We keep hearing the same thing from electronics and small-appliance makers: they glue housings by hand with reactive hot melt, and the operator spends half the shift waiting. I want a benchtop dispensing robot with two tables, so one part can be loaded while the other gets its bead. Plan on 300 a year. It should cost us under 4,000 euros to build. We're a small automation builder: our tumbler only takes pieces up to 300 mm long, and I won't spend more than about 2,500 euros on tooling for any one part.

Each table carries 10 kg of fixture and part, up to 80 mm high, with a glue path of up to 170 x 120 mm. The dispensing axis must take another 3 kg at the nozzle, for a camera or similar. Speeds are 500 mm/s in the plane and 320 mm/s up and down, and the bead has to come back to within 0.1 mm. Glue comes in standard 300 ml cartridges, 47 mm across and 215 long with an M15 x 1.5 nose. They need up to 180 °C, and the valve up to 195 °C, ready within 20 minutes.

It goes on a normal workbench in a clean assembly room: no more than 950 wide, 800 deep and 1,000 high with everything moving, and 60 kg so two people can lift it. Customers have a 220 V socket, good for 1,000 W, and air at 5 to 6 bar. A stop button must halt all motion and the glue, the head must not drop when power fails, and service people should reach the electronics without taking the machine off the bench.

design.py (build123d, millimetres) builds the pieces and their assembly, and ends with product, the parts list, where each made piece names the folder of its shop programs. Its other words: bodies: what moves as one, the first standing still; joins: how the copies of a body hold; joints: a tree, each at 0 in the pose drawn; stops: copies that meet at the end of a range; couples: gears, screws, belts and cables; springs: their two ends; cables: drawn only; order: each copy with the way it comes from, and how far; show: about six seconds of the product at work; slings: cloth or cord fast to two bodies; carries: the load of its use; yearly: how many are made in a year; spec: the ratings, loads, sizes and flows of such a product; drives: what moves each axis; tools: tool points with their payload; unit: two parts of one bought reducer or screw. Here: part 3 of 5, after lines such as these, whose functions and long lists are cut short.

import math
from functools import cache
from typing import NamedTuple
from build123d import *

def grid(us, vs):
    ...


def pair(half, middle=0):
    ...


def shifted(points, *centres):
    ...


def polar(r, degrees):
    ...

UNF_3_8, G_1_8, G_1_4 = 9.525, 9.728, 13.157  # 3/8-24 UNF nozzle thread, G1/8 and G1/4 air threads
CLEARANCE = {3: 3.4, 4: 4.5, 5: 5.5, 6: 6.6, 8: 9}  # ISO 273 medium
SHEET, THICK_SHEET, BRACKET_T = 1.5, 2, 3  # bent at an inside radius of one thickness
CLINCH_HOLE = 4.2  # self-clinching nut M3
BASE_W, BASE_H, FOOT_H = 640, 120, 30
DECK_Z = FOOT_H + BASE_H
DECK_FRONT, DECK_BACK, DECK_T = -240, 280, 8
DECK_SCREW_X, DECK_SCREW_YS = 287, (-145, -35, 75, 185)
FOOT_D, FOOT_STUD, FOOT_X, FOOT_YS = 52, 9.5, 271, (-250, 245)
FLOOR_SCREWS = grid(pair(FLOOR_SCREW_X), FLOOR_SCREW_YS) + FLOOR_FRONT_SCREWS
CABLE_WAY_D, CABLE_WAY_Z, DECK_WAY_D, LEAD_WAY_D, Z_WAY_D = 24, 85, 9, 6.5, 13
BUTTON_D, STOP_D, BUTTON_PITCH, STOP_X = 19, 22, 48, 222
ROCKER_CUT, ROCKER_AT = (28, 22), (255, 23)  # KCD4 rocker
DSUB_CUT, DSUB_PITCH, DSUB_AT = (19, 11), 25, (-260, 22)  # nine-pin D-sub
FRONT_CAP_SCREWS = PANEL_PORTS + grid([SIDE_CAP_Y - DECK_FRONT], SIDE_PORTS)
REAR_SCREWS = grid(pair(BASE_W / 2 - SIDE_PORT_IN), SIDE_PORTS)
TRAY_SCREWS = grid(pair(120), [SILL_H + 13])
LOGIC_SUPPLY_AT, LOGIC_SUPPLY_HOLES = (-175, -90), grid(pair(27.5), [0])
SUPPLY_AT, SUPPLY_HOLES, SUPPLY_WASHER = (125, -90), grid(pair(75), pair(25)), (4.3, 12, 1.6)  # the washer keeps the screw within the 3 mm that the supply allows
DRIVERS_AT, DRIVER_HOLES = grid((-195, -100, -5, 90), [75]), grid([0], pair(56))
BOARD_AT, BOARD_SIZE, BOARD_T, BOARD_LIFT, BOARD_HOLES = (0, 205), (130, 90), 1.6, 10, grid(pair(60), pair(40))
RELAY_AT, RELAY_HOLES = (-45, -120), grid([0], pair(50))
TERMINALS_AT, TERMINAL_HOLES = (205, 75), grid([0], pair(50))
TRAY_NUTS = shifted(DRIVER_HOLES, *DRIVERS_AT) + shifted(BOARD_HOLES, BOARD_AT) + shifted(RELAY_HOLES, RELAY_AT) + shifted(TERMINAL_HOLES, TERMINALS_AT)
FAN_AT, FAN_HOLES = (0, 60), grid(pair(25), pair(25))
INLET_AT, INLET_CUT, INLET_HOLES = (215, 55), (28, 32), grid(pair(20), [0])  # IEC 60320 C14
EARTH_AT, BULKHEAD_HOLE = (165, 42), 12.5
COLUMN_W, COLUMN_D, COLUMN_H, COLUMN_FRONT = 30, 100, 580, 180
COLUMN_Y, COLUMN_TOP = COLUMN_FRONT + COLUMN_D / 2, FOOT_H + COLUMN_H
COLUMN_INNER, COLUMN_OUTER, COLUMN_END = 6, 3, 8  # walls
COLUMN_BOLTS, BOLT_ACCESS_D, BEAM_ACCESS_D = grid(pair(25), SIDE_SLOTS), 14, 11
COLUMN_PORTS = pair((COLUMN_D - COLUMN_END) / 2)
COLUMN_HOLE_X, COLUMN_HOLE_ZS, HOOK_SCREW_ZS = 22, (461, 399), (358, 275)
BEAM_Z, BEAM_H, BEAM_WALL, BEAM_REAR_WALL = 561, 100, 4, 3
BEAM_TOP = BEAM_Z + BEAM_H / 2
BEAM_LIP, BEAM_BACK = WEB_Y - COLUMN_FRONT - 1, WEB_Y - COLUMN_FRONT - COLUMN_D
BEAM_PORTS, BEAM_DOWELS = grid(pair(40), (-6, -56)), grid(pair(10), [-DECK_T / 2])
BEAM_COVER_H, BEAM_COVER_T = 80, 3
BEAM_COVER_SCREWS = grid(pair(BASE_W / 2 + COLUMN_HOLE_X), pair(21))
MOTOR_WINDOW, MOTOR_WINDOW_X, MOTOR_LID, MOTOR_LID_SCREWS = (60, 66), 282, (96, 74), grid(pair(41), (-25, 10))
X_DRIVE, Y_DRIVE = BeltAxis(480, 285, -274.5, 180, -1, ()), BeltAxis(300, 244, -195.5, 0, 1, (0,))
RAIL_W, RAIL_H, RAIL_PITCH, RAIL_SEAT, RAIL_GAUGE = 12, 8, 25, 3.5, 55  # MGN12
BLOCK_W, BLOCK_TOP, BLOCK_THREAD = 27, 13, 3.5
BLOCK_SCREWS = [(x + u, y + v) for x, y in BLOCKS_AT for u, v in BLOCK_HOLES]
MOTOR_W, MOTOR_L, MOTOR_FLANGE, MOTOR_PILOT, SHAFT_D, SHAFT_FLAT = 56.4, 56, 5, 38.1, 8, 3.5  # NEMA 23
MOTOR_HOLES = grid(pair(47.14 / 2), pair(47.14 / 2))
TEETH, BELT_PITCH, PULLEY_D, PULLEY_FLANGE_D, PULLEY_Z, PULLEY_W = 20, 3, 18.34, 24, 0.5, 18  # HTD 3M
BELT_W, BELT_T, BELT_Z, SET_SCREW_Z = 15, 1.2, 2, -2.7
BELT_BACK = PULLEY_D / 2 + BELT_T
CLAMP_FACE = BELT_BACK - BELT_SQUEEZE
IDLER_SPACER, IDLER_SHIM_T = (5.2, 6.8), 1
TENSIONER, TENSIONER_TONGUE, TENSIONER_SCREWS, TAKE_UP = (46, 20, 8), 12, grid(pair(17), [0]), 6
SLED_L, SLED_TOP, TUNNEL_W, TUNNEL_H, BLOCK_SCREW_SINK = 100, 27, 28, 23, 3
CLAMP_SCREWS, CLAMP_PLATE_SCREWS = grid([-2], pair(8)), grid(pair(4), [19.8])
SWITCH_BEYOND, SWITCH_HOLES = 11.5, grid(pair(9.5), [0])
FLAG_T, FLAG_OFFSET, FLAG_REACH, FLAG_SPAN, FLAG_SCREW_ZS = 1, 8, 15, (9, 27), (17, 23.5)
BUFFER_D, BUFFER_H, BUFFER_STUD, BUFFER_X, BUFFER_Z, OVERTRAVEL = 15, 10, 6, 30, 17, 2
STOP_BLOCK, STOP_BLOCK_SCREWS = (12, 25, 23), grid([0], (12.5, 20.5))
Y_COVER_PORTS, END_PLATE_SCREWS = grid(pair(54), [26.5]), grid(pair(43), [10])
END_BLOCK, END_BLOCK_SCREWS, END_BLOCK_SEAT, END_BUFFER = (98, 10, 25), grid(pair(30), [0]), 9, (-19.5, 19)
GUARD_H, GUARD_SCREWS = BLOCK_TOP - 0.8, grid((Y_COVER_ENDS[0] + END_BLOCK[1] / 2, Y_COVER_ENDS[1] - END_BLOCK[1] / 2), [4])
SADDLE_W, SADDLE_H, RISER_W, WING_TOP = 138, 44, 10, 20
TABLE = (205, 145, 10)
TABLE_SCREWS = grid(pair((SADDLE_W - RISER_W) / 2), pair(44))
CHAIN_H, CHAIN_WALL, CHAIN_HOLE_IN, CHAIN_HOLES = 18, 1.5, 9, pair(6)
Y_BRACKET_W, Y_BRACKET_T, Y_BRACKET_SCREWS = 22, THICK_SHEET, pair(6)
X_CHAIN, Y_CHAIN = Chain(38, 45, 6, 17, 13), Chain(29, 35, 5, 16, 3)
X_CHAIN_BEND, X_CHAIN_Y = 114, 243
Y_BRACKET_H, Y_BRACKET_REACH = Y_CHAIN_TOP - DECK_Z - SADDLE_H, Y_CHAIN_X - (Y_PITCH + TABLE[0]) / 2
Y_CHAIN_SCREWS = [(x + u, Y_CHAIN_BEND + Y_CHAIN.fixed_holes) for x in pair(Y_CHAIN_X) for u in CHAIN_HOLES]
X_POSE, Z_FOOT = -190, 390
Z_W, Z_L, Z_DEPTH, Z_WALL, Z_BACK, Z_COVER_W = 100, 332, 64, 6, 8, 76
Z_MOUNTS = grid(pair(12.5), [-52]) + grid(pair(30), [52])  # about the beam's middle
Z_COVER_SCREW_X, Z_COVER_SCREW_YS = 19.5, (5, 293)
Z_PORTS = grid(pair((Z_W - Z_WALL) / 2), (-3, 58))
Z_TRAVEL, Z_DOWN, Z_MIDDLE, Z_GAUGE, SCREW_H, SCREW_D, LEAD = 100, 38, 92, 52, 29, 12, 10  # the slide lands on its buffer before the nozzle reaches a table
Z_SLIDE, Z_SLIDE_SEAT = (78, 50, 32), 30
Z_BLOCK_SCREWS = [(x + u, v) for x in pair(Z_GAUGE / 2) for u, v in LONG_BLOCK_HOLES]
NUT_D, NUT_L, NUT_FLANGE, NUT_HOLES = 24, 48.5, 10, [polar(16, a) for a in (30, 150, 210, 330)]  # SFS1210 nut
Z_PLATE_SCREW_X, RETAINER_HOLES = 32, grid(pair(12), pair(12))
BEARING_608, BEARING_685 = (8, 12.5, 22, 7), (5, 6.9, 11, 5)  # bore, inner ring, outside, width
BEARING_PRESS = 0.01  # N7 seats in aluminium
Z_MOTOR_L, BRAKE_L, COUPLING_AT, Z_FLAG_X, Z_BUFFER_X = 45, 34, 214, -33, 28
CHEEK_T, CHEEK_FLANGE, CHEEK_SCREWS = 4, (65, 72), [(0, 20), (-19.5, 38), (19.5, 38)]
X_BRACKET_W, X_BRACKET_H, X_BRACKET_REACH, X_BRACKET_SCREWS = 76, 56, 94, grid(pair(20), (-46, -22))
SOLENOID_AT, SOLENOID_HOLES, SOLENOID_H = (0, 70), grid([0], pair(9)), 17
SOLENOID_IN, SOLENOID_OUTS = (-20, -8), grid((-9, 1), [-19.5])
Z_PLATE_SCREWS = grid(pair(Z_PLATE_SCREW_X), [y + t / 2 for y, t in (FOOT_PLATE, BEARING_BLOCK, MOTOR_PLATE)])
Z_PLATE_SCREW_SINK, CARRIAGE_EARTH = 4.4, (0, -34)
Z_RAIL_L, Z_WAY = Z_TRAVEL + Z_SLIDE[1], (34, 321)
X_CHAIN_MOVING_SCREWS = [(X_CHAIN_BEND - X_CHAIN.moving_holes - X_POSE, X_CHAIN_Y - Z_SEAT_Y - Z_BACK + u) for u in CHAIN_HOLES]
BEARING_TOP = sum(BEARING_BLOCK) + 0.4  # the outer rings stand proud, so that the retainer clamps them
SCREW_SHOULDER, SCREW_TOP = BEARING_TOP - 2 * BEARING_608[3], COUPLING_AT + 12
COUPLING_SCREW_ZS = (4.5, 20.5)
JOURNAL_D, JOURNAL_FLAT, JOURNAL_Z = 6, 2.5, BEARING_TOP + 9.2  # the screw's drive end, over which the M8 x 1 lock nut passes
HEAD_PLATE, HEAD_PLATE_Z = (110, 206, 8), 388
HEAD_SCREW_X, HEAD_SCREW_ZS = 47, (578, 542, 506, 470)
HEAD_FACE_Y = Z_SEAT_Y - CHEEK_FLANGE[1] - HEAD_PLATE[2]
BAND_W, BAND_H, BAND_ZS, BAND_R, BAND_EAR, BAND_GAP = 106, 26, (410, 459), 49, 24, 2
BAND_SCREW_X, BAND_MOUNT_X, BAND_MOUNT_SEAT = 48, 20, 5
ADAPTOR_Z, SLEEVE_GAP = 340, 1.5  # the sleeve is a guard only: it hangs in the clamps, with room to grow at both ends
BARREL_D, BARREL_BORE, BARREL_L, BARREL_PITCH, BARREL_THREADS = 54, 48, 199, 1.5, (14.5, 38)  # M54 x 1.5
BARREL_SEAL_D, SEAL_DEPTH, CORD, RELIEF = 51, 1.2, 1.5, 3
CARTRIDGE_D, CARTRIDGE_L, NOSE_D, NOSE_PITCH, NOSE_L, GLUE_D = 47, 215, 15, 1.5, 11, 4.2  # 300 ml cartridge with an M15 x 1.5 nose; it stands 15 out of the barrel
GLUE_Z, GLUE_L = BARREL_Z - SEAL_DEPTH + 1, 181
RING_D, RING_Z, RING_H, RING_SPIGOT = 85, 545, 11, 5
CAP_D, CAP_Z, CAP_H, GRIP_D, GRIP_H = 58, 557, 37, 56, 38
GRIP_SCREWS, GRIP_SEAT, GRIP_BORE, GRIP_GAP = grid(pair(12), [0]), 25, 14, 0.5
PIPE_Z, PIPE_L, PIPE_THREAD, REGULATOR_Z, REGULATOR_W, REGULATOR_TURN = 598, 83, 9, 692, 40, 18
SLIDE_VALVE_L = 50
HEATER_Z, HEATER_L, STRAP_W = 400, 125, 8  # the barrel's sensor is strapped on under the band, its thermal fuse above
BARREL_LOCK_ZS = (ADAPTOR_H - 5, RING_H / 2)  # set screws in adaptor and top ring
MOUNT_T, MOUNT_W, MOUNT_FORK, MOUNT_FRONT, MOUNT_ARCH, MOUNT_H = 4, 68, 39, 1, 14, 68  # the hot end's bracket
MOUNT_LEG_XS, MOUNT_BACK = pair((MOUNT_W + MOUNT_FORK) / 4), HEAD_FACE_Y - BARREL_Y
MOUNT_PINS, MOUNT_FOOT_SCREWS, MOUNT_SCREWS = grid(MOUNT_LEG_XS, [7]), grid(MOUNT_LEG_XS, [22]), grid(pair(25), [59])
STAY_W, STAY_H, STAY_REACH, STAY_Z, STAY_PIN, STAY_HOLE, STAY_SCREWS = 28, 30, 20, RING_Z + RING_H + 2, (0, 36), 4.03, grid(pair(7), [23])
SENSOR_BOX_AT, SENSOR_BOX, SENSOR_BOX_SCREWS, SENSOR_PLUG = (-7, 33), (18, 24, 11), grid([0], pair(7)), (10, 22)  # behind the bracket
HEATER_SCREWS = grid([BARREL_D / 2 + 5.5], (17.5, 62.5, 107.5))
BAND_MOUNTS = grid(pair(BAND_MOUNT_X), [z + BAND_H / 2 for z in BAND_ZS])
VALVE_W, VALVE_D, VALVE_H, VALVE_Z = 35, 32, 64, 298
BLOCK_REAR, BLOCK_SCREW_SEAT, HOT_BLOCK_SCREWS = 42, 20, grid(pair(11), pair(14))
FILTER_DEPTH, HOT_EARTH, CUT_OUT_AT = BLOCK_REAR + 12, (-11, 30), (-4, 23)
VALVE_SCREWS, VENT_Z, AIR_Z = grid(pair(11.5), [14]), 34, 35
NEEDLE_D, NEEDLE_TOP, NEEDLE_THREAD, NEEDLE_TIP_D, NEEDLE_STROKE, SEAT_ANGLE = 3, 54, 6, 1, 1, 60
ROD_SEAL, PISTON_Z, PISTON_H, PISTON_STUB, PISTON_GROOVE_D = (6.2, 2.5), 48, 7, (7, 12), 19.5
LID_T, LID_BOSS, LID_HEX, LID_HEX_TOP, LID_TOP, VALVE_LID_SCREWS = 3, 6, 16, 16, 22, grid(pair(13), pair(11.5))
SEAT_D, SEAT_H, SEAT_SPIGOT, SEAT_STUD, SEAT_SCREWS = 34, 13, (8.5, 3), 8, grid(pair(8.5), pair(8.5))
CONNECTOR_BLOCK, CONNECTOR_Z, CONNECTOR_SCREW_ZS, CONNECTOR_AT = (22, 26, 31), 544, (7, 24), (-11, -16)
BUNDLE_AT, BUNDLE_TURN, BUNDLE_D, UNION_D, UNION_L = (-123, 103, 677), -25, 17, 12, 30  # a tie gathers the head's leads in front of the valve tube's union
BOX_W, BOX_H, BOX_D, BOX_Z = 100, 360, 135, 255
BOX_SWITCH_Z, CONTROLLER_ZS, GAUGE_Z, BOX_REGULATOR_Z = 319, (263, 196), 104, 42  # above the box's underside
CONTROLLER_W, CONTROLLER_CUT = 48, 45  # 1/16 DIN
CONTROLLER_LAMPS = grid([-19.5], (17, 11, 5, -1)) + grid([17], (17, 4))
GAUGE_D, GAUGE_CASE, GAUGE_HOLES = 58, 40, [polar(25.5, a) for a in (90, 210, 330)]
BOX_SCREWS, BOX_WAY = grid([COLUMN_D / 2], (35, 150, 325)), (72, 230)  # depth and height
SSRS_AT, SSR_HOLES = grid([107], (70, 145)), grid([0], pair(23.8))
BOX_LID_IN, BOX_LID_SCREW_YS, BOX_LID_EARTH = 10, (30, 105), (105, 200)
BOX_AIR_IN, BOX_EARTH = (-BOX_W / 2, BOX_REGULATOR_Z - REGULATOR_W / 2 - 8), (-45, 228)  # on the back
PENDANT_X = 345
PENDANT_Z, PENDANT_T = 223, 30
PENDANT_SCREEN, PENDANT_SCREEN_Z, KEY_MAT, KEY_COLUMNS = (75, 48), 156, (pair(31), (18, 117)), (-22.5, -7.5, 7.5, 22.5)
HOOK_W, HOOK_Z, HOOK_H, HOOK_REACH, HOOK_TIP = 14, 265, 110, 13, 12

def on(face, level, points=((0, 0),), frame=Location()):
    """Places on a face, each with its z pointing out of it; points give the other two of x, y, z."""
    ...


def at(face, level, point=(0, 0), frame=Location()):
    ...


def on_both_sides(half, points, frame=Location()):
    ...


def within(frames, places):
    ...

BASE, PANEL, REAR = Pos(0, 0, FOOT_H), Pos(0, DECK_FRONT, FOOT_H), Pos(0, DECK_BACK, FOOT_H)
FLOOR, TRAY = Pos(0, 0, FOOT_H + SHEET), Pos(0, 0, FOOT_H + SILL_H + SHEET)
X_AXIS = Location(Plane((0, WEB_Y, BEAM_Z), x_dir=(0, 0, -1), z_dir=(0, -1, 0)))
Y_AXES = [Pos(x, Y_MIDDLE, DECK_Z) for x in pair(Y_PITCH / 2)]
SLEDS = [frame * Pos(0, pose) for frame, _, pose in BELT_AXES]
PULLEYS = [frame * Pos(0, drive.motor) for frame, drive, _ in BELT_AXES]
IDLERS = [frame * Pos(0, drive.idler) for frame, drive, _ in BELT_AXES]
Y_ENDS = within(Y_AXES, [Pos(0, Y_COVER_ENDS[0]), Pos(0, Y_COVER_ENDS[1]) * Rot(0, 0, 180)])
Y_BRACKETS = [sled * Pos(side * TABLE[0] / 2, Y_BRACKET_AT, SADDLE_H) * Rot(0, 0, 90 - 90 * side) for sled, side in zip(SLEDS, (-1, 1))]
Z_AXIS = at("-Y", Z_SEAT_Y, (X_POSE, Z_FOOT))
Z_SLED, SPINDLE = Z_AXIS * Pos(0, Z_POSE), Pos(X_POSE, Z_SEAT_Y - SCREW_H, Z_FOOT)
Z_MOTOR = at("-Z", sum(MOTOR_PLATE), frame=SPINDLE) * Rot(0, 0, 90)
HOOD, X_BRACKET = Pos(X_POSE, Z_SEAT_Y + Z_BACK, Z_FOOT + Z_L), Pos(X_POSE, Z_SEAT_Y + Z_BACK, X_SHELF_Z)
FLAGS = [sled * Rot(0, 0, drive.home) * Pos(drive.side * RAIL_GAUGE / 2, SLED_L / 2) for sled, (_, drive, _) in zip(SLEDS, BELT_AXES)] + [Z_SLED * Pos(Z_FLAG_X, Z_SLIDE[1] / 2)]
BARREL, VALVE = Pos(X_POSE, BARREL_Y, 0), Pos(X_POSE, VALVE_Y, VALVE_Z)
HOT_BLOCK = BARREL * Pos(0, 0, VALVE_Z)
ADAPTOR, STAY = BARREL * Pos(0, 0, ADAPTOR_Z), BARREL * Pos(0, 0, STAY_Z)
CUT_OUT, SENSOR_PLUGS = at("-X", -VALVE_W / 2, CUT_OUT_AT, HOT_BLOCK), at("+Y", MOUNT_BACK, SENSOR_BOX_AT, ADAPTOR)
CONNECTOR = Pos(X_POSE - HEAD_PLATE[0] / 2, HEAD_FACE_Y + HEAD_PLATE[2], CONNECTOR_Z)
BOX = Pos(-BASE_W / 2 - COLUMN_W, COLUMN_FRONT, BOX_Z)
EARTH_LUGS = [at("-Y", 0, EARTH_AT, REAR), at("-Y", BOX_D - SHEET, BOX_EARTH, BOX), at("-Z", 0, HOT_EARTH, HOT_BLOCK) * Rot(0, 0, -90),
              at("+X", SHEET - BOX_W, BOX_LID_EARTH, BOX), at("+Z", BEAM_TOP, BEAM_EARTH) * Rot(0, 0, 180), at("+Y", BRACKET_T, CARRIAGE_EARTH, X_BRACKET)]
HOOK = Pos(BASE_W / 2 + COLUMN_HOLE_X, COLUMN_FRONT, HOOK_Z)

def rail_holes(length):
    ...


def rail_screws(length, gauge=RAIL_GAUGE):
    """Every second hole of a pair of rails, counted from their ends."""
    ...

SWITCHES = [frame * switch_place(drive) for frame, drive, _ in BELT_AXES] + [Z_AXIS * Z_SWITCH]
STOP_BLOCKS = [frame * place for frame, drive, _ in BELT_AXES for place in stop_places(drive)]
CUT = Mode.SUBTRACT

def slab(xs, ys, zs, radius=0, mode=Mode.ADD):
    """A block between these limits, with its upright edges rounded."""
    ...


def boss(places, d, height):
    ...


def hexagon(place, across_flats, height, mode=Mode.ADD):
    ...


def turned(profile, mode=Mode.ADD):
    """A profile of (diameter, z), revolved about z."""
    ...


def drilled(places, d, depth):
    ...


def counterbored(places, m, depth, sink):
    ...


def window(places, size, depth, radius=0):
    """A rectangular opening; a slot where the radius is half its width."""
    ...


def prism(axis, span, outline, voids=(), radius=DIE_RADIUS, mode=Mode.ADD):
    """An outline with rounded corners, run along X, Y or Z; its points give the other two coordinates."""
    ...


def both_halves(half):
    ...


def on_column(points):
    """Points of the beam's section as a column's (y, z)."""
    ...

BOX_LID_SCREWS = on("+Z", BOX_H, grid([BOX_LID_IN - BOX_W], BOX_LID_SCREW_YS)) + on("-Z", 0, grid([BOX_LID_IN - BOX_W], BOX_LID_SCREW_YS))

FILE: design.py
def tube(bore, d, length):
    with BuildPart() as ring:
        turned([(bore, 0), (d, 0), (d, length), (bore, length)])
    return ring.part


def make_nut(m, across_flats, height, collar=None):
    with BuildPart() as nut:
        lift = collar[1] if collar else 0
        hexagon(Pos(0, 0, lift), across_flats, height - lift)
        if collar:
            boss(on("+Z", 0), *collar)
        drilled(on("+Z", height), m, height)
    return nut.part


def make_clinch_nut():
    with BuildPart() as nut:
        turned([(3, -1.4), (CLINCH_HOLE, -1.4), (CLINCH_HOLE, 0), (6.3, 0), (6.3, 1.5), (3, 1.5)])
    return nut.part


def make_t_nut():
    with BuildPart() as nut:
        slab(pair(10), pair(7.6), (-7, 0), 1)
        slab(pair(10), pair(3.9), (0, 2))
        drilled(on("+Z", 2), 8, 9)
    return nut.part


def make_dowel(d=4, length=12):
    with BuildPart() as pin:
        turned([(0, 0), (d - 0.8, 0), (d, 0.4), (d, length - 0.4), (d - 0.8, length), (0, length)])
    return pin.part


def make_o_ring(bore, cord=CORD):
    with BuildPart() as ring:
        Torus((bore + cord) / 2, cord / 2)
    return ring.part


def make_inner_ring(bearing):
    return tube(bearing[0], bearing[1], bearing[3])


def make_outer_ring(bearing):  # with balls and shields in one
    return tube(bearing[1] + 0.1, bearing[2], bearing[3])


def make_post(height, stud):
    with BuildPart() as post:
        hexagon(Location(), 5, height)
        boss(on("-Z", 0), 3, stud)
        drilled(on("+Z", height), 3, min(height - 1, 6))
    return post.part


def make_grommet():
    d = CABLE_WAY_D + 2
    with BuildPart() as grommet:
        turned([(d - 3, 1.5), (d + 1.5, 1.5), (d + 1.5, 0), (d, 0), (d, -THICK_SHEET), (d + 1.5, -THICK_SHEET), (d, -THICK_SHEET - 1.5), (d - 3, -THICK_SHEET - 1.5)])
    return grommet.part


def make_cable_bush(d, length):
    with BuildPart() as bush:
        turned([(d - 1.6, 1.5), (d + 3, 1.5), (d + 3, 0), (d + 0.2, 0), (d + 0.2, 0.8 - length), (d - 0.6, -length), (d - 1.6, -length)])
    return bush.part


def make_hole_plug():  # keeps fingers from the cables in the column
    d = BOLT_ACCESS_D
    with BuildPart() as plug:
        turned([(0, 1), (d + 1, 1), (d + 3, 0), (d + 0.3, 0), (d + 0.3, -4), (d - 1, -6), (d - 2, -6), (d - 2, 0), (0, 0)])
    return plug.part


def make_foot():
    with BuildPart() as foot:
        turned([(0, 5), (FOOT_D, 5), (FOOT_D, 16), (FOOT_D - 5, 19), (16, 23), (0, 23)])
        hexagon(Pos(0, 0, 23), 13, FOOT_H - 23)
        boss(on("+Z", FOOT_H), 8, FOOT_STUD)
    return foot.part


# ---------------------------------------------------------------- Bought drive parts
def rail_section(play=0):
    half = RAIL_W / 2 + play
    return both_halves([(half, 0), (half, 4.5 + play), (half - 1, 5.5), (half, 6.5 - play), (half, RAIL_H + play)])


def make_rail(length):
    with BuildPart() as rail:
        prism("Y", pair(length / 2), rail_section(), radius=0)
        holes = on("+Z", RAIL_H, grid([0], rail_holes(length)))
        drilled(holes, 3.5, RAIL_H)
        drilled(holes, 6, RAIL_H - RAIL_SEAT)
    return rail.part


def make_rail_block(length, holes):
    with BuildPart() as block:
        slab(pair(BLOCK_W / 2), pair(length / 2 - 4.5), (3, BLOCK_TOP))
        slab(pair(BLOCK_W / 2 - 0.5), pair(length / 2), (3, BLOCK_TOP - 0.5))
        prism("Y", pair(length / 2), rail_section(0.03), radius=0, mode=CUT)
        drilled(on("+Z", BLOCK_TOP, holes), 3, BLOCK_THREAD)
    return block.part


def make_stator(length):
    """The case with its flange on z = 0, the stack behind it and the lead socket."""
    half = MOTOR_W / 2
    with BuildPart() as motor:
        slab(pair(half), pair(half), (-length, 0), 4)
        window(on("+Z", -MOTOR_FLANGE, grid(pair(half), pair(half))), (20, 20), length, 4.5)
        boss(on("+Z", 0), MOTOR_PILOT, 1.6)
        slab(pair(8), (-half - 5, -half), (4 - length, 13 - length))
        drilled(on("+Z", 0, MOTOR_HOLES), 5.1, MOTOR_FLANGE)
        drilled(on("+Z", 1.6), SHAFT_D + 0.06, length - 1)
        drilled(on("+Z", -9), 35.4, length - 18)
    return motor.part


def make_rotor(length, shaft):
    with BuildPart() as rotor:
        boss(on("+Z", 3 - length), SHAFT_D, length - 3 + shaft)
        boss(on("-Z", -9.2), 35, length - 18.4)
        slab((SHAFT_FLAT, SHAFT_D), pair(SHAFT_D), (3, shaft), mode=CUT)
    return rotor.part


def make_brake():
    with BuildPart() as brake:
        turned([(0, 0), (52, 0), (52, 2 - BRAKE_L), (48, -BRAKE_L), (0, -BRAKE_L)])
    return brake.part


def toothed_rim():
    with BuildSketch(Plane.XY.offset(PULLEY_Z + 1)) as teeth:
        Circle(PULLEY_D / 2)
        with PolarLocations(PULLEY_D / 2 - 0.3, TEETH, start_angle=180 / TEETH):
            Circle(0.95, mode=CUT)
    extrude(teeth.sketch, PULLEY_W - 2)
    boss(on("+Z", PULLEY_Z) + on("-Z", PULLEY_Z + PULLEY_W), PULLEY_FLANGE_D, 1)


def make_pulley():
    with BuildPart() as pulley:
        toothed_rim()
        boss(on("-Z", PULLEY_Z), 20, 6.5)
        drilled(on("+Z", PULLEY_Z + PULLEY_W), SHAFT_D, 25)
        drilled(on("+X", 10, [(0, SET_SCREW_Z)]), 3, 10)
    return pulley.part


def make_idler():
    with BuildPart() as idler:
        toothed_rim()
        drilled(on("-Z", PULLEY_Z), 9.5, PULLEY_W)
        drilled(on("-Z", PULLEY_Z) + on("+Z", PULLEY_Z + PULLEY_W), BEARING_685[2] - BEARING_PRESS, BEARING_685[3])
    return idler.part


def make_belt(drive):  # drawn without its teeth
    with BuildPart() as belt:
        with BuildSketch(Plane.XY.offset(BELT_Z)):
            with Locations((0, (drive.motor + drive.idler) / 2)):
                SlotCenterToCenter(drive.motor - drive.idler, 2 * BELT_BACK, rotation=90)
                SlotCenterToCenter(drive.motor - drive.idler, PULLEY_D, rotation=90, mode=CUT)
        extrude(amount=BELT_W)
    return belt.part


def make_home_switch():
    with BuildPart() as switch:
        slab(pair(13), pair(3.5), (0, 3), 2)
        for x in pair(4.5):
            slab(pair(2, x), pair(3.5), (3, 15))
        drilled(on("+Z", 3, SWITCH_HOLES), CLEARANCE[3], 3)
    return switch.part


def make_buffer(height, d=BUFFER_D, m=4):
    with BuildPart() as buffer:
        turned([(0, -BUFFER_STUD), (m, -BUFFER_STUD), (m, 0), (d, 0), (d, height - 1), (d - 2, height), (0, height)])
    return buffer.part


def make_ball_screw():  # drawn without its ball track
    with BuildPart() as screw:
        turned([(0, 2), (7, 2), (SHAFT_D, 2.5), (SHAFT_D, 11), (SCREW_D, 11), (SCREW_D, SCREW_SHOULDER), (SHAFT_D, SCREW_SHOULDER), (SHAFT_D, JOURNAL_Z),
                (JOURNAL_D, JOURNAL_Z), (JOURNAL_D, SCREW_TOP - 0.4), (JOURNAL_D - 0.8, SCREW_TOP), (0, SCREW_TOP)])
        slab(pair(SHAFT_D), (-SHAFT_D, -JOURNAL_FLAT), (COUPLING_AT + 1, SCREW_TOP), mode=CUT)
    return screw.part


def make_ball_nut():
    with BuildPart() as nut:
        with BuildSketch():
            Circle(20)
            Rectangle(40, 30, mode=Mode.INTERSECT)
        extrude(amount=NUT_FLANGE)
        turned([(0, 0), (NUT_D - 0.1, 0), (NUT_D - 0.1, NUT_FLANGE + 1 - NUT_L), (NUT_D - 2, NUT_FLANGE - NUT_L), (0, NUT_FLANGE - NUT_L)])
        drilled(on("+Z", NUT_FLANGE), SCREW_D + 0.1, NUT_L)
        drilled(on("+Z", NUT_FLANGE, NUT_HOLES), CLEARANCE[4], NUT_FLANGE)
    return nut.part


def make_coupling():
    with BuildPart() as coupling:
        turned([(JOURNAL_D, 0), (20, 0), (20, 9), (17, 9), (17, 16), (20, 16), (20, 25), (SHAFT_D, 25), (SHAFT_D, 9), (JOURNAL_D, 9)])
        drilled(on("-Y", -10, grid([0], COUPLING_SCREW_ZS)), 3, 10)
    return coupling.part


def make_chain(chain, hung):
    """The bend lies at x = 0, both runs go toward +x. hung: the moving end is screwed under its bracket."""
    p, half, wall = chain.pitch, CHAIN_H / 2, CHAIN_WALL
    pins = [(k * p, -chain.radius) for k in range(chain.lower, 0, -1)] + [polar(chain.radius, 270 - 180 * k / chain.in_bend) for k in range(chain.in_bend + 1)]
    pins = shifted(pins + [(k * p, chain.radius) for k in range(1, chain.upper + 1)], (0, chain.radius + half))
    links = [Pos((a[0] + b[0]) / 2, (a[1] + b[1]) / 2) * Rot(0, 0, math.degrees(math.atan2(b[1] - a[1], b[0] - a[0]))) for a, b in zip(pins, pins[1:])]
    outer, inner = Pos(0, half - wall / 2), Pos(0, wall / 2 - half)
    with BuildPart() as carrier:
        with BuildSketch(Plane.XZ.offset(-chain.width / 2), Plane.XZ.offset(chain.width / 2 - wall)):
            with Locations(*links):
                Rectangle(p - 0.8, CHAIN_H)
            with Locations(*pins[1:-1]):
                Circle(half - 0.5)
                Circle(1.5, mode=CUT)
        extrude(amount=wall)
        with BuildSketch(Plane.XZ):
            with Locations(*within(links[:-1], [outer]), links[-1] * (outer if hung else inner)):
                Rectangle(p - 0.8, wall)
            with Locations(*within(links[1:-1], [inner])):
                Rectangle(9, wall)
        extrude(amount=chain.width / 2, both=True)
        drilled(on("-Z", 0, grid([chain.fixed_holes], CHAIN_HOLES)), CLEARANCE[3], wall)
        drilled(on("-Z", 2 * chain.radius, grid([chain.moving_holes], CHAIN_HOLES)), CLEARANCE[3], CHAIN_H)
    return carrier.part


# ---------------------------------------------------------------- Bought electrics: the panel's face or the floor is z = 0
def make_button(selector=False):
    with BuildPart() as button:
        turned([(0, -30), (16, -30), (16, -16), (BUTTON_D, -16), (BUTTON_D, 0), (22, 0), (22, 1), (19, 2.5), (15, 2.5), (15, 1), (14, 1), (14, 2.2), (0, 2.2)])
        if selector:
            slab(pair(2.5), pair(6.5), (2.2, 11), 2)
    return button.part


def make_stop_button():
    with BuildPart() as button:
        turned([(0, -45), (21, -45), (21, -16), (STOP_D, -16), (STOP_D, 2), (28, 2), (28, 10), (18, 10), (18, 18), (30, 18), (30, 25), (27, 28), (17, 30), (0, 30.5)])
    return button.part


def make_stop_collar():
    with BuildPart() as collar:
        turned([(STOP_D + 0.5, 0), (39, 0), (39, 22), (35, 22), (35, 2), (STOP_D + 0.5, 2)])
        for xs in ((-20, -4), (4, 20)):
            slab(xs, (-3, 20), (6, 22), mode=CUT)
    return collar.part


def snap_wings(half, width, panel):
    """Two sprung barbs that catch behind the panel."""
    for side in (-1, 1):
        prism("Y", pair(width / 2), [(side * x, -panel - z) for x, z in ((half - 0.6, 0), (half + 0.7, 0), (half, 5), (half, 12), (half - 0.6, 12))], radius=0)
        slab((side * (half - 2), side * (half - 0.8)), pair(width / 2 + 0.5), (-panel - 12, 0.5 - panel), mode=CUT)
        slab((side * (half - 2), side * half), pair(width / 2 + 0.5), (-panel, 0.5 - panel), mode=CUT)
        for y in pair(width / 2 + 0.25):
            slab((side * (half - 2), side * half), pair(0.25, y), (-panel - 12, -panel), mode=CUT)


def make_rocker_case(panel):
    w, h = ROCKER_CUT
    with BuildPart() as case:
        slab(pair(15.5), pair(12.7), (0, 2), 1)
        slab(pair(w / 2 - 0.2), pair(h / 2 - 0.2), (-19, 0), 1.6)
        snap_wings(w / 2 - 0.2, 8, panel)
        for x, y in grid(pair(6), pair(5)):
            slab(pair(0.4, x), pair(3.1, y), (-27, -19))
    return case.part


def make_rocker():
    with BuildPart() as rocker:
        prism("Y", pair(8.5), [(-11, 2), (11, 2), (11, 7.5), (0, 4), (-11, 3.2)], radius=0.3)
    return rocker.part


def make_dsub_socket():
    with BuildPart() as socket:
        slab(pair(15.4), pair(6.3), (0, 1), 1.5)
        slab(pair(9), pair(5), (-12, 0), 2)
        prism("Z", (1, 7), both_halves([(7, -4), (8.4, 4)]), radius=2)
        drilled(on("+Z", 1, grid(pair(DSUB_PITCH / 2), [0])), 3.2, 1)
    return socket.part


def make_dsub_plug():
    screws = grid(pair(DSUB_PITCH / 2), [0])
    with BuildPart() as plug:
        prism("Y", pair(7.5), both_halves([(16.5, 6), (16.5, 20), (9, 24), (7, 40)]), radius=2)
        prism("Z", (1.5, 6), both_halves([(7.6, -4.7), (9.2, 4.7)]), radius=2.5)
        prism("Z", (1, 7.2), both_halves([(7.1, -4.1), (8.5, 4.1)]), radius=2, mode=CUT)
        turned([(0, 40), *[(d - k, 40 + 4 * k + z) for k in range(3) for d, z in ((12, 0), (12, 3), (9, 3), (9, 4))], (0, 52)])
        boss(on("+Z", 20, screws), 6, 24)
        boss(on("-Z", 6, screws), 3, 3)
    return plug.part


def make_power_supply():
    with BuildPart() as supply:
        slab(pair(107.5), pair(57.5), (0, 30), 1)
        slab((92, 107.5), pair(46), (16, 30), mode=CUT)
        boss(on("+Z", 16, grid([100], [9.5 * k for k in range(-4, 5)])), 6, 2)
        drilled(on("+Z", 30, [(-45, 15)]), 56, 1)
        drilled(on("-Z", 0, SUPPLY_HOLES), 4, 6)
    return supply.part


def make_logic_supply():
    with BuildPart() as supply:
        slab(pair(49.5), pair(41), (0, 30), 1)
        slab((35, 49.5), pair(26), (16, 30), mode=CUT)
        boss(on("+Z", 16, grid([42], [9.5 * k for k in range(-2, 3)])), 6, 2)
        drilled(on("-Z", 0, LOGIC_SUPPLY_HOLES), 3, 5)
    return supply.part


def make_driver():
    with BuildPart() as driver:
        slab(pair(37.5), pair(59), (0, 3))
        slab((-37.5, 28), pair(51), (3, 34), 1)
        for ys in ((-45, -10), (5, 45)):
            slab((28, 37.5), ys, (3, 22))
        drilled(on("+Z", 3, DRIVER_HOLES), 3.6, 3)
    return driver.part


def make_relay():
    with BuildPart() as relay:
        slab(pair(8), pair(55), (0, 3), 3)
        slab(pair(36), pair(45), (0, 36), 1)
        drilled(on("+Z", 3, RELAY_HOLES), 3.6, 3)
    return relay.part


def make_terminal_block():
    with BuildPart() as block:
        slab(pair(11), pair(55), (0, 3), 1)
        slab(pair(11), pair(45), (3, 17))
        window(on("+Z", 17, grid([0], [11 * k - 38.5 for k in range(8)])), (22, 9), 6)
        drilled(on("+Z", 3, TERMINAL_HOLES), 3.6, 3)
    return block.part


def make_fan():
    with BuildPart() as fan:
        slab(pair(30), pair(30), (0, 15), 4)
        drilled(on("+Z", 15), 57, 15)
        boss(on("+Z", 1), 25, 13)
        with PolarLocations(20, 7):
            with Locations((0, 0, 7.5)):
                Box(18, 1, 12, rotation=(40, 0, 0))
        drilled(on("-Z", 0, FAN_HOLES), 4, 15)
    return fan.part


def make_mains_inlet():
    w, h = INLET_CUT
    with BuildPart() as inlet:
        slab(pair(24), pair(17.5), (0, 3), 4)
        slab(pair(w / 2 - 0.3), pair(h / 2 - 0.3), (-45, 0), 2)
        prism("Z", (-13, 3), both_halves([(12.2, -4), (12.2, 7), (7, 12.3)]), mode=CUT)
        for x, y in ((-7, 2), (0, 6), (7, 2)):
            slab(pair(1, x), pair(2, y), (-13, 0))
        drilled(on("+Z", 3, INLET_HOLES), CLEARANCE[3], 3)
    return inlet.part


def make_earth_lug():
    with BuildPart() as lug:
        boss(on("+Z", 0), 9, 0.8)
        slab((0, 16), pair(2), (0, 0.8))
        drilled(on("+Z", 0.8), 4.3, 0.8)
    return lug.part

def make_temperature_controller():
    half = CONTROLLER_CUT / 2 - 0.2
    with BuildPart() as controller:
        slab(pair(CONTROLLER_W / 2), pair(CONTROLLER_W / 2), (0, 8), 1.5)
        slab(pair(half), pair(half), (-78, 0), 1)
        snap_wings(half, 12, SHEET)
        window(on("+Z", 8, grid([-1], (13, 0))), (30, 10), 0.8)
        drilled(on("+Z", 8, CONTROLLER_LAMPS), 2, 0.4)
    return controller.part


def make_controller_keys():
    with BuildPart() as keys:
        slab(pair(20.5), (-17, -9), (8, 8.3), 1)
        boss(on("+Z", 8.3, grid((-15, -5, 5, 15), [-13])), 6, 1)
    return keys.part


def make_pane(w, h, t):
    with BuildPart() as pane:
        slab(pair(w / 2), pair(h / 2), (0, t))
    return pane.part


def make_fuse_holder():
    with BuildPart() as holder:
        turned([(0, -26), (9, -26), (9, -12), (12, -12), (12, 0), (15, 0), (15, 1.5), (10, 1.5), (10, 4.5), (0, 4.5)])
    return holder.part


def make_solid_state_relay():
    with BuildPart() as relay:
        slab(pair(22.5), pair(29), (0, 23), 2)
        window(on("+Z", 23, grid([0], pair(27))), (11, 17), 20, 4)
        boss(on("+Z", 23, grid(pair(14), pair(22))), 8, 2)
        drilled(on("+Z", 3, SSR_HOLES), 3.6, 3)
    return relay.part


def pendant_keys(play):
    with BuildSketch(Plane.XY.offset(PENDANT_T - 2)) as keys:
        for points, w, h in ((grid(KEY_COLUMNS, (25, 35.5, 46, 56.5)), 12.5, 8.5), (grid(KEY_COLUMNS, (69, 82, 95)) + grid(pair(KEY_COLUMNS[-1]), [109]), 12.5, 11), ([(0, 109)], 21, 11)):
            with Locations(*points):
                RectangleRounded(w + play, h + play, 2)
    return keys.sketch


def make_pendant():
    """Lies on its back at z = 0; y runs up from its foot."""
    hook_x, hook_y = BASE_W / 2 + COLUMN_HOLE_X - PENDANT_X, HOOK_Z + HOOK_H - PENDANT_Z
    with BuildPart() as case:
        with BuildSketch() as outline:
            with BuildLine():
                for side in (-1, 1):
                    Polyline((side * 39, 6), (side * 39, 96), (side * 52, 122), (side * 52, 192))
                ThreePointArc((-52, 192), (0, 201), (52, 192))
                ThreePointArc((-39, 6), (0, 0), (39, 6))
            make_face()
            fillet(outline.vertices().filter_by_position(Axis.Y, 90, 130), 40)
            fillet(outline.vertices().filter_by(lambda v: v.Y < 10 or v.Y > 190), 6)
        extrude(amount=PENDANT_T)
        fillet(case.faces().sort_by(Axis.Z)[-1].edges(), 4)
        window(on("+Z", PENDANT_T, [(0, PENDANT_SCREEN_Z)]), PENDANT_SCREEN, 2)
        slab(*KEY_MAT, (PENDANT_T - 4, PENDANT_T - 2), 3, CUT)
        extrude(pendant_keys(0.6), 2, mode=CUT)
        slab(pair(5, hook_x), (25, 142), (0, 3), 4, CUT)
        slab(pair(HOOK_W / 2 + 0.3, hook_x), (hook_y - 16, hook_y), (0, HOOK_REACH - 1), mode=CUT)
        slab(pair(HOOK_W / 2 + 0.3, hook_x), (hook_y, hook_y + HOOK_TIP), (HOOK_REACH - 3 * THICK_SHEET, HOOK_REACH - 1), mode=CUT)
    return case.part


def make_pendant_keypad():
    with BuildPart() as keypad:
        slab(*KEY_MAT, (PENDANT_T - 4, PENDANT_T - 2), 3)
        extrude(pendant_keys(0), 3.5)
    return keypad.part


# ---------------------------------------------------------------- Bought parts for air and heat
def make_panel_gauge():
    with BuildPart() as gauge:
        turned([(0, -32), (10, -32), (10, -20), (GAUGE_CASE, -20), (GAUGE_CASE, 0), (GAUGE_D, 0), (GAUGE_D, 1.5), (45, 1.5), (44, 6), (41, 6), (41, 1), (1.5, 1), (1.5, 3.5), (0, 3.5)])
        drilled(on("+Z", 1.5, GAUGE_HOLES), CLEARANCE[3], 1.5)
    return gauge.part


def make_dial():
    with BuildPart() as dial:
        turned([(2, 1), (41, 1), (41, 2), (2, 2)])
        with BuildSketch(Plane.XY.offset(2)):
            with PolarLocations(17, 21, start_angle=-45, angular_range=270, endpoint=True):
                Rectangle(4, 0.6)
        extrude(amount=-0.3, mode=CUT)
    return dial.part


def make_pointer():
    with BuildPart() as pointer:
        boss(on("+Z", 2), 4, 1.5)
        prism("Z", (2.8, 3.3), both_halves([(1, -9), (0.3, 17)]), radius=0)
        drilled(on("+Z", 3.5), 1.5, 1.5)
    return pointer.part


def make_regulator():
    """The knob points along z from the panel's shoulder at z = 0; the ports lie along y."""
    with BuildPart() as body:
        slab(pair(18), pair(REGULATOR_W / 2), (-42, -10), 6)
        turned([(0, -10), (38, -10), (38, 0), (28, 0), (28, 9), (10, 9), (10, 28), (0, 28)])
        drilled(on("+Y", REGULATOR_W / 2, [(0, -26)]) + on("-Y", -REGULATOR_W / 2, [(0, -26)]), G_1_4, 11)
        drilled(on("+Y", REGULATOR_W / 2, [(0, -26)]), 6, REGULATOR_W)
        drilled(on("+X", 18, [(0, -26)]), G_1_8, 9)
    return body.part


def make_regulator_knob():
    with BuildPart() as knob:
        turned([(0, 28), (10, 28), (10, 9), (26, 9), (26, 14), (24, 33), (21, 35), (0, 35)])
        drilled(on("+Z", 35, [polar(13.4, a) for a in range(0, 360, 30)]), 3, 19)
    return knob.part


def make_barrel_gauge():
    with BuildPart() as gauge:
        turned([(0, -10), (G_1_8, -10), (G_1_8, 0), (14, 0), (14, 8), (38, 8), (42, 11), (42, 31), (38, 31), (38, 29), (0, 29)])
    return gauge.part


def make_slide_valve():
    with BuildPart() as valve:
        boss(on("+Z", -PIPE_THREAD), G_1_4, PIPE_THREAD)
        hexagon(Location(), 19, 14)
        boss(on("+Z", 14), 17, SLIDE_VALVE_L - 14)
        drilled(on("+Z", SLIDE_VALVE_L), 6, SLIDE_VALVE_L + PIPE_THREAD)
        drilled(on("+Z", SLIDE_VALVE_L), G_1_4, 11)
    return valve.part


def make_slide_valve_sleeve():
    with BuildPart() as sleeve:
        turned([(17, 14), (24, 14), (26, 15), (26, 21), (23, 23), (23, 39), (26, 41), (26, 47), (24, 48), (17, 48)])
    return sleeve.part


def make_air_fitting():
    with BuildPart() as fitting:
        hexagon(Location(), 14, 5)
        turned([(0, -8), (G_1_4, -8), (G_1_4, 0), (11, 0), (11, 8), (8, 8), (8, 10), (12, 10), (12, 12), (0, 12)])
        drilled(on("+Z", 12), 6, 20)
    return fitting.part


def make_tube_union():
    end = UNION_L / 2
    half = [(4, 1), (6, 1), (6, end), (UNION_D, end), (UNION_D, end - 1.5), (8, end - 1.5), (8, end - 3), (UNION_D - 1, end - 3), (UNION_D, end - 3.5)]
    with BuildPart() as union:
        turned(half + [(d, -z) for d, z in reversed(half)])
    return union.part


def make_cable_tie():
    r = BUNDLE_D / 2
    with BuildPart() as tie:
        boss(on("+Z", -1.8), BUNDLE_D + 2, 3.6)
        slab(pair(2.5), (r, r + 5), pair(2.8), 0.5)
        slab(pair(0.5), (r, r + 16), pair(1.8))
        drilled(on("+Z", 3), BUNDLE_D, 6)
    return tie.part


def make_bulkhead_fitting(tube_d):
    with BuildPart() as fitting:
        hexagon(Location(), 14, 3)
        turned([(0, -16), (12, -16), (12, 0), (9, 0), (9, 4), (11, 4), (11, 5.5), (0, 5.5)])
        drilled(on("+Z", 5.5), tube_d, 22)
    return fitting.part


def make_air_elbow(thread, length):
    with BuildPart() as elbow:
        turned([(0, -length), (thread, -length), (thread, 0), (thread + 2.5, 0), (thread + 2.5, 13), (0, 13)])
        boss(on("+Y", -5, [(0, 8)]), 9.5, 13)
        boss(on("+Y", 8, [(0, 8)]), 11, 3)
        drilled(on("-Z", -length), min(thread / 2, 4.5), length + 8)
        drilled(on("+Y", 11, [(0, 8)]), 6, 13)
    return elbow.part


def make_solenoid_valve():
    with BuildPart() as valve:
        slab((-14, 8), pair(13.5), (0, SOLENOID_H), 1)
        slab((8, 36), pair(11), (3, 23), 2)
        boss(on("-X", -14, [(-SOLENOID_IN[1], SOLENOID_H / 2)]) + on("+Y", 13.5, [(x, SOLENOID_H / 2) for x, _ in SOLENOID_OUTS]), 8, 6)
        drilled(on("+Z", SOLENOID_H, SOLENOID_HOLES), CLEARANCE[3], SOLENOID_H)
    return valve.part


def make_cartridge():
    with BuildPart() as cartridge:
        turned([(10, -NOSE_L), (NOSE_D - 1, -NOSE_L), (NOSE_D, 0.5 - NOSE_L), (NOSE_D, 0), (CARTRIDGE_D, 0), (CARTRIDGE_D, CARTRIDGE_L), (CARTRIDGE_D - 1, CARTRIDGE_L), (CARTRIDGE_D - 1, 1), (10, 1)])
    return cartridge.part


def make_glue():
    with BuildPart() as glue:
        boss(on("+Z", 0), CARTRIDGE_D - 1, GLUE_L)
    return glue.part


def make_cartridge_piston():
    with BuildPart() as piston:
        turned([(0, 0), (CARTRIDGE_D - 1, 0), (CARTRIDGE_D - 1, 22), (CARTRIDGE_D - 3, 22), (CARTRIDGE_D - 3, 1), (0, 1)])
    return piston.part


def make_band_heater():
    with BuildPart() as heater:
        turned([(BARREL_D, 0), (BARREL_D + 6, 0), (BARREL_D + 6, HEATER_L), (BARREL_D, HEATER_L)])
        slab(pair(5), (BARREL_D / 2 + 2, BARREL_D / 2 + 8), (0, HEATER_L))
        slab(pair(1), (0, BARREL_D), (0, HEATER_L), mode=CUT)
        drilled(on("+X", 5, HEATER_SCREWS), CLEARANCE[3], 5)
        drilled(on("-X", -5, HEATER_SCREWS), 3, 5)
    return heater.part


def make_strap_on(width):
    """A sensor or thermal fuse on -x, with the worm-drive strap that presses it onto the barrel."""
    r = BARREL_D / 2
    with BuildPart() as strap:
        boss(on("+Z", 0), BARREL_D + 1.2, STRAP_W)
        slab((-r - 4, 0), pair(width / 2), (0, STRAP_W), 1)
        slab((0, r + 6), pair(7), (0, STRAP_W), 2)
        drilled(on("+Z", STRAP_W), BARREL_D, STRAP_W)
    return strap.part


def make_cut_out():
    """Its terminals are potted under a ceramic cap."""
    with BuildPart() as thermostat:
        turned([(0, -6), (4, -6), (4, 0), (16, 0), (16, 11), (4, 11), (4, 13), (0, 13)])
        hexagon(Location(), 17, 3)
    return thermostat.part


def make_sensor_plugs():  # with its three plugs in one
    w, h, t = SENSOR_BOX
    with BuildPart() as box:
        slab(pair(w / 2), pair(h / 2), (0, t), 0.5)
        boss(on("-X", -w / 2, [(0, t / 2)]) + on("+X", w / 2, grid(pair(h / 4), [t / 2])), *SENSOR_PLUG)
        counterbored(on("+Z", t, SENSOR_BOX_SCREWS), 3, t, 3)
    return box.part


def make_earth_tag():
    with BuildPart() as tag:
        boss(on("+Z", 0), 17, 0.5)
        slab(pair(2), (-15, 0), (0, 0.5))
        drilled(on("+Z", 0.5), 12.2, 0.5)
    return tag.part


def make_screw_in(m, across_flats, probe):
    """A heater or sensor on a threaded plug; probe: its diameter and length."""
    with BuildPart() as plug:
        hexagon(Location(), across_flats, 5)
        boss(on("-Z", 0), m, 8)
        boss(on("-Z", 0), *probe)
    return plug.part


def make_glue_filter():  # the gauze round the sleeve is left off
    length = FILTER_DEPTH - 0.1
    with BuildPart() as strainer:
        turned([(0, 3), (14, 3), (14, 0), (10, 0), (10, -8), (6.5, -8), (6.5, -length), (GLUE_D, -length), (GLUE_D, -11), (0, -11)])
        hexagon(at("-Z", 3), 5, 5, CUT)
        drilled(on("+Y", 3.5, grid([0], range(-49, -13, 7))), 3, 7)
    return strainer.part


def make_heater_plug():
    with BuildPart() as plug:
        hexagon(Location(), 15, 3)
        turned([(0, -8), (12, -8), (12, 3), (15, 3), (15, 10), (11.5, 10), (11.5, 24), (9, 28), (9, 35), (0, 35)])
        slab(pair(7), pair(3), (28, 34), 1)
    return plug.part


def make_lead_gland():
    with BuildPart() as gland:
        hexagon(Location(), 14, 3)
        turned([(0, -6), (12, -6), (12, 6), (10, 9), (0, 9)])
        drilled(on("+Z", 9), 8, 15)
    return gland.part


# ---------------------------------------------------------------- Screws: standard and places, Y1 first, then Y2, X and Z
# Set screws, idler axles and all screws on rails, motors and moving bodies get thread lock; on the hot end and the needle it is the 230 C grade. Air threads and the seal carrier's get sealant.
# Piston seal, rod seals and the cap's seal and thread get PFPE grease for 250 C.
BEAM_COVER, MOTOR_LID_PLACE = at("-Y", COLUMN_FRONT, (0, BEAM_Z)), X_AXIS * Pos(0, MOTOR_WINDOW_X, BEAM_BACK)
COLUMN_CAPS = [at(end, level, (x, COLUMN_Y)) for end, level in (("+Z", COLUMN_TOP), ("-Z", FOOT_H)) for x in pair((BASE_W + COLUMN_W) / 2)]
GAUGE = at("-Y", 0, (-BOX_W / 2, GAUGE_Z), BOX)
SCREWS = {
    "Deck screw": ("ISO10642 M5x16", on("+Z", DECK_Z, grid(pair(DECK_SCREW_X), DECK_SCREW_YS))),
    "Front cap screw": ("ISO7380 M4x10", on_both_sides(BASE_W / 2 + SHEET, FRONT_CAP_SCREWS, PANEL)),
    "Floor screw": ("ISO7380 M4x8", on("-Z", FOOT_H, FLOOR_SCREWS)),
    "Rear panel screw": ("ISO7380 M4x10", on("+Y", SHEET, REAR_SCREWS, REAR)),
    "Drawer screw": ("ISO7380 M3x6", on("+Y", SHEET, TRAY_SCREWS, REAR)),
    "Fan screw": ("ISO7380 M4x10", on("+Y", SHEET, shifted(FAN_HOLES, FAN_AT), REAR)),
    "Inlet screw": ("ISO7380 M3x6", on("+Y", SHEET + 3, shifted(INLET_HOLES, INLET_AT), REAR)),
    "Earth stud": ("ISO7380 M4x10", on("+Y", SHEET, [EARTH_AT], REAR) + on("+Y", BOX_D, [BOX_EARTH], BOX) + on("-X", -BOX_W, [BOX_LID_EARTH], BOX)),
    "Frame earth screw": ("ISO7380 M4x10", within(EARTH_LUGS[4:], on("+Z", 0.8))),
    "Head earth screw": ("ISO7380 M4x6", on("+Z", 0.8, frame=EARTH_LUGS[2])),
    "Supply screw": ("ISO7380 M4x6", on("-Z", -SHEET - SUPPLY_WASHER[2], shifted(SUPPLY_HOLES, SUPPLY_AT), TRAY)),
    "Logic supply screw": ("ISO4762 M3x5", on("-Z", -SHEET, shifted(LOGIC_SUPPLY_HOLES, LOGIC_SUPPLY_AT), TRAY)),
    "Tray screw": ("ISO7380 M3x6", on("+Z", 3, shifted(DRIVER_HOLES, *DRIVERS_AT) + shifted(RELAY_HOLES, RELAY_AT) + shifted(TERMINAL_HOLES, TERMINALS_AT), TRAY)),
    "Board screw": ("ISO7380 M3x6", on("+Z", BOARD_LIFT + BOARD_T, shifted(BOARD_HOLES, BOARD_AT), TRAY)),
    "Column bolt": ("ISO4762 M8x16", on_both_sides(BASE_W / 2 + COLUMN_INNER, COLUMN_BOLTS, Pos(0, COLUMN_Y, FOOT_H))),
    "Beam bolt": ("ISO4762 M6x16", on_both_sides(BASE_W / 2 + COLUMN_INNER, on_column(BEAM_PORTS), Pos(0, COLUMN_Y, FOOT_H))),
    "Column cap screw": ("ISO7380 M4x10", within(COLUMN_CAPS, on("+Z", THICK_SHEET, grid([0], COLUMN_PORTS)))),
    "Beam cover screw": ("ISO7380 M4x10", on("+Z", BEAM_COVER_T, BEAM_COVER_SCREWS, BEAM_COVER)),
    "Motor lid screw": ("ISO7380 M3x6", on("-Z", -THICK_SHEET, MOTOR_LID_SCREWS, MOTOR_LID_PLACE)),
    "Y rail screw": ("ISO4762 M3x10", within(Y_AXES, on("+Z", RAIL_SEAT, rail_screws(Y_DRIVE.travel + SLED_L)))),
    "X rail screw": ("ISO4762 M3x10", on("+Z", RAIL_SEAT, rail_screws(X_DRIVE.travel + SLED_L), X_AXIS)),
    "Z rail screw": ("ISO4762 M3x10", on("+Z", RAIL_SEAT, rail_screws(Z_RAIL_L, Z_GAUGE), Z_AXIS * Pos(0, Z_MIDDLE))),
    "Block screw": ("ISO4762 M3x14", within(SLEDS, on("+Z", SLED_TOP - BLOCK_SCREW_SINK, BLOCK_SCREWS))),
    "Motor screw": ("ISO4762 M4x12", within([p * Pos(0, 0, -DECK_T) for p in PULLEYS] + [Z_MOTOR], on("-Z", -MOTOR_FLANGE, MOTOR_HOLES))),
    "Pulley set screw": ("ISO4026 M3x6", within(PULLEYS, on("+X", SHAFT_FLAT + 6, [(0, SET_SCREW_Z)]))),
    "Tensioner screw": ("ISO7380 M4x16", within(IDLERS, on("+Z", 0, TENSIONER_SCREWS))),
    "Idler axle screw": ("ISO7380 M5x30", within(IDLERS, on("+Z", PULLEY_Z + PULLEY_W + IDLER_SHIM_T))),
    "Belt clamp screw": ("ISO7380 M3x8", within(SLEDS, on("+Z", SLED_TOP - 1.5, CLAMP_SCREWS))),
    "Clamp plate screw": ("ISO7380 M3x6", within(SLEDS, on("+X", CLAMP_FACE + SHEET, CLAMP_PLATE_SCREWS))),
    "Flag screw": ("ISO7380 M3x6", within(FLAGS, on("+Y", FLAG_T, grid([0], FLAG_SCREW_ZS)))),
    "Home switch screw": ("ISO7380 M3x8", within(SWITCHES, on("+Z", 3, SWITCH_HOLES))),
    "Stop block screw": ("ISO4762 M4x30", within(STOP_BLOCKS, on("+Z", STOP_BLOCK[2], STOP_BLOCK_SCREWS))),
    "End block screw": ("ISO4762 M4x16", within(Y_ENDS, on("+Z", END_BLOCK_SEAT, shifted(END_BLOCK_SCREWS, (0, END_BLOCK[1] / 2))))),
    "End plate screw": ("ISO7380 M5x10", within(Y_ENDS, on("-Y", -SHEET, END_PLATE_SCREWS))),
    "Guard screw": ("ISO7380 M3x6", within(Y_AXES, on_both_sides(END_BLOCK[0] / 2 + THICK_SHEET, GUARD_SCREWS))),
    "Y cover screw": ("ISO7380 M3x6", within(Y_ENDS, on("-Y", -SHEET, Y_COVER_PORTS))),
    "Table screw": ("ISO4762 M5x12", within(SLEDS[:2], on("+Z", SADDLE_H + TABLE[2] - 5.5, TABLE_SCREWS))),
    "Y bracket screw": ("ISO7380 M3x6", within(Y_BRACKETS, on("+X", Y_BRACKET_T, grid(Y_BRACKET_SCREWS, [TABLE[2] / 2])))),
    "Y chain screw": ("ISO7380 M3x8", within(Y_BRACKETS, on("+Z", Y_BRACKET_H + Y_BRACKET_T, [(Y_BRACKET_REACH + u, 0) for u in CHAIN_HOLES]))),
    "Chain anchor screw": ("ISO7380 M3x6", on("+Z", DECK_Z + CHAIN_WALL, Y_CHAIN_SCREWS) + on("+Z", BEAM_TOP + CHAIN_WALL, [(X_CHAIN_BEND - X_CHAIN.fixed_holes, X_CHAIN_Y + u) for u in CHAIN_HOLES])),
    "X chain screw": ("ISO7380 M3x6", on("+Z", CHAIN_WALL, X_CHAIN_MOVING_SCREWS, X_BRACKET)),
    "X bracket screw": ("ISO7380 M4x10", on("+Y", BRACKET_T, X_BRACKET_SCREWS, X_BRACKET)),
    "Solenoid screw": ("ISO4762 M3x20", on("-Z", -BRACKET_T - SOLENOID_H, shifted(SOLENOID_HOLES, SOLENOID_AT), X_BRACKET)),
    "Z housing screw": ("ISO10642 M5x16", on("+Z", 0, shifted(Z_MOUNTS, (0, BEAM_Z - Z_FOOT)), Z_AXIS)),
    "Z plate screw": ("ISO4762 M4x12", on("-Z", Z_PLATE_SCREW_SINK - Z_BACK, sorted(Z_PLATE_SCREWS, key=lambda p: p[1]), Z_AXIS)),
    "Retainer screw": ("ISO7380 M3x8", on("+Z", BEARING_TOP + THICK_SHEET, RETAINER_HOLES, SPINDLE)),
    "Coupling set screw": ("ISO4026 M3x6", [at("-Y", -flat - 6, (0, COUPLING_AT + z), SPINDLE) for flat, z in zip((JOURNAL_FLAT, SHAFT_FLAT), COUPLING_SCREW_ZS)]),
    "Z cover screw": ("ISO7380 M3x6", on("+Z", Z_DEPTH, grid(pair(Z_COVER_SCREW_X), Z_COVER_SCREW_YS), Z_AXIS)),
    "Hood screw": ("ISO7380 M3x6", on("+Y", Z_L + THICK_SHEET, Z_PORTS, Z_AXIS)),
    "Z block screw": ("ISO4762 M3x20", on("+Z", Z_SLIDE_SEAT, Z_BLOCK_SCREWS, Z_SLED)),
    "Nut flange screw": ("ISO4762 M4x16", on("+Y", Z_SLIDE[1] / 2 + NUT_FLANGE, shifted(NUT_HOLES, (0, SCREW_H)), Z_SLED)),
    "Cheek screw": ("ISO10642 M4x12", on_both_sides(Z_SLIDE[0] / 2 + CHEEK_T, CHEEK_SCREWS, Z_SLED)),
    "Head plate screw": ("ISO4762 M5x10", on("-Y", HEAD_FACE_Y + 5, grid(pair(HEAD_SCREW_X, X_POSE), HEAD_SCREW_ZS))),
    "Hot end bracket screw": ("ISO7380 M5x12", on("-Y", MOUNT_BACK - MOUNT_T, MOUNT_SCREWS, ADAPTOR)),
    "Adaptor screw": ("ISO7380 M4x12", on("-Z", -MOUNT_T, MOUNT_FOOT_SCREWS, ADAPTOR)),
    "Stay screw": ("ISO7380 M4x10", on("-Y", MOUNT_BACK - THICK_SHEET, STAY_SCREWS, STAY)),
    "Barrel set screw": ("ISO4026 M4x6", on("-X", -BARREL_D / 2 - 6, [(0, level + z) for level, z in zip((ADAPTOR_Z, RING_Z), BARREL_LOCK_ZS)], BARREL)),
    "Sensor plug screw": ("ISO4762 M3x12", on("+Z", SENSOR_BOX[2] - 3, SENSOR_BOX_SCREWS, SENSOR_PLUGS)),
    "Clamp saddle screw": ("ISO4762 M5x12", on("-Y", HEAD_FACE_Y - BAND_MOUNT_SEAT, shifted(BAND_MOUNTS, (X_POSE, 0)))),
    "Clamp strap screw": ("ISO4762 M4x30", on("-Y", 4 - BAND_EAR, grid(pair(BAND_SCREW_X), [z + BAND_H / 2 for z in BAND_ZS]), BARREL)),
    "Band heater screw": ("ISO7380 M3x10", on("+X", 5, HEATER_SCREWS, BARREL * Pos(0, 0, HEATER_Z))),
    "Grip screw": ("ISO4762 M4x20", on("+Z", CAP_Z + CAP_H + GRIP_SEAT, GRIP_SCREWS, BARREL)),
    "Connector block screw": ("ISO4762 M3x25", on("-X", 3.5 - CONNECTOR_BLOCK[0], grid([-HEAD_PLATE[2] / 2], CONNECTOR_SCREW_ZS), CONNECTOR)),
    "Heated block screw": ("ISO4762 M4x30", on("-Z", BLOCK_SCREW_SEAT, HOT_BLOCK_SCREWS, HOT_BLOCK)),
    "Valve screw": ("ISO4762 M4x35", on("-Y", 4 - VALVE_D / 2, VALVE_SCREWS, VALVE)),
    "Valve cover screw": ("ISO4762 M3x8", on("+Z", VALVE_H + LID_T, VALVE_LID_SCREWS, VALVE)),
    "Seat screw": ("ISO4762 M3x16", on("-Z", 1.5 - SEAT_H, SEAT_SCREWS, VALVE)),
    "Stroke screw": ("ISO4762 M5x55", on("+Z", PISTON_Z + PISTON_STUB[1] + NEEDLE_STROKE + 55, frame=VALVE)),
    "Box screw": ("ISO7380 M5x10", on("-X", -SHEET, BOX_SCREWS, BOX)),
    "Relay screw": ("ISO7380 M3x6", on("-X", -SHEET - 3, shifted(SSR_HOLES, *SSRS_AT), BOX)),
    "Gauge screw": ("ISO7380 M3x6", on("+Z", 1.5, GAUGE_HOLES, GAUGE)),
    "Box lid screw": ("ISO7380 M3x6", within([BOX], BOX_LID_SCREWS)),
    "Hook screw": ("ISO7380 M4x10", on("-Y", -THICK_SHEET, [(0, z - HOOK_Z) for z in HOOK_SCREW_ZS], HOOK)),
}
CLINCH_NUTS = [(sheet, place) for sheet, places in {
    "Electrics tray-1": on("-Z", -SHEET, TRAY_NUTS, TRAY) + on("-Y", -SHEET, TRAY_SCREWS, REAR),
    "Rear panel-1": on("-Y", 0, shifted(INLET_HOLES, INLET_AT), REAR),
    "Z hood-1": on("-Z", Z_DEPTH - 2 * THICK_SHEET, grid(pair(Z_COVER_SCREW_X), Z_COVER_SCREW_YS[1:]), Z_AXIS),
    "Control box-1": on("-Z", -SHEET, GAUGE_HOLES, GAUGE) + on("+X", 0, shifted(SSR_HOLES, *SSRS_AT), BOX),
    "Box lid-1": within(within([BOX], BOX_LID_SCREWS), on("-Z", -2 * SHEET)),
}.items() for place in places]
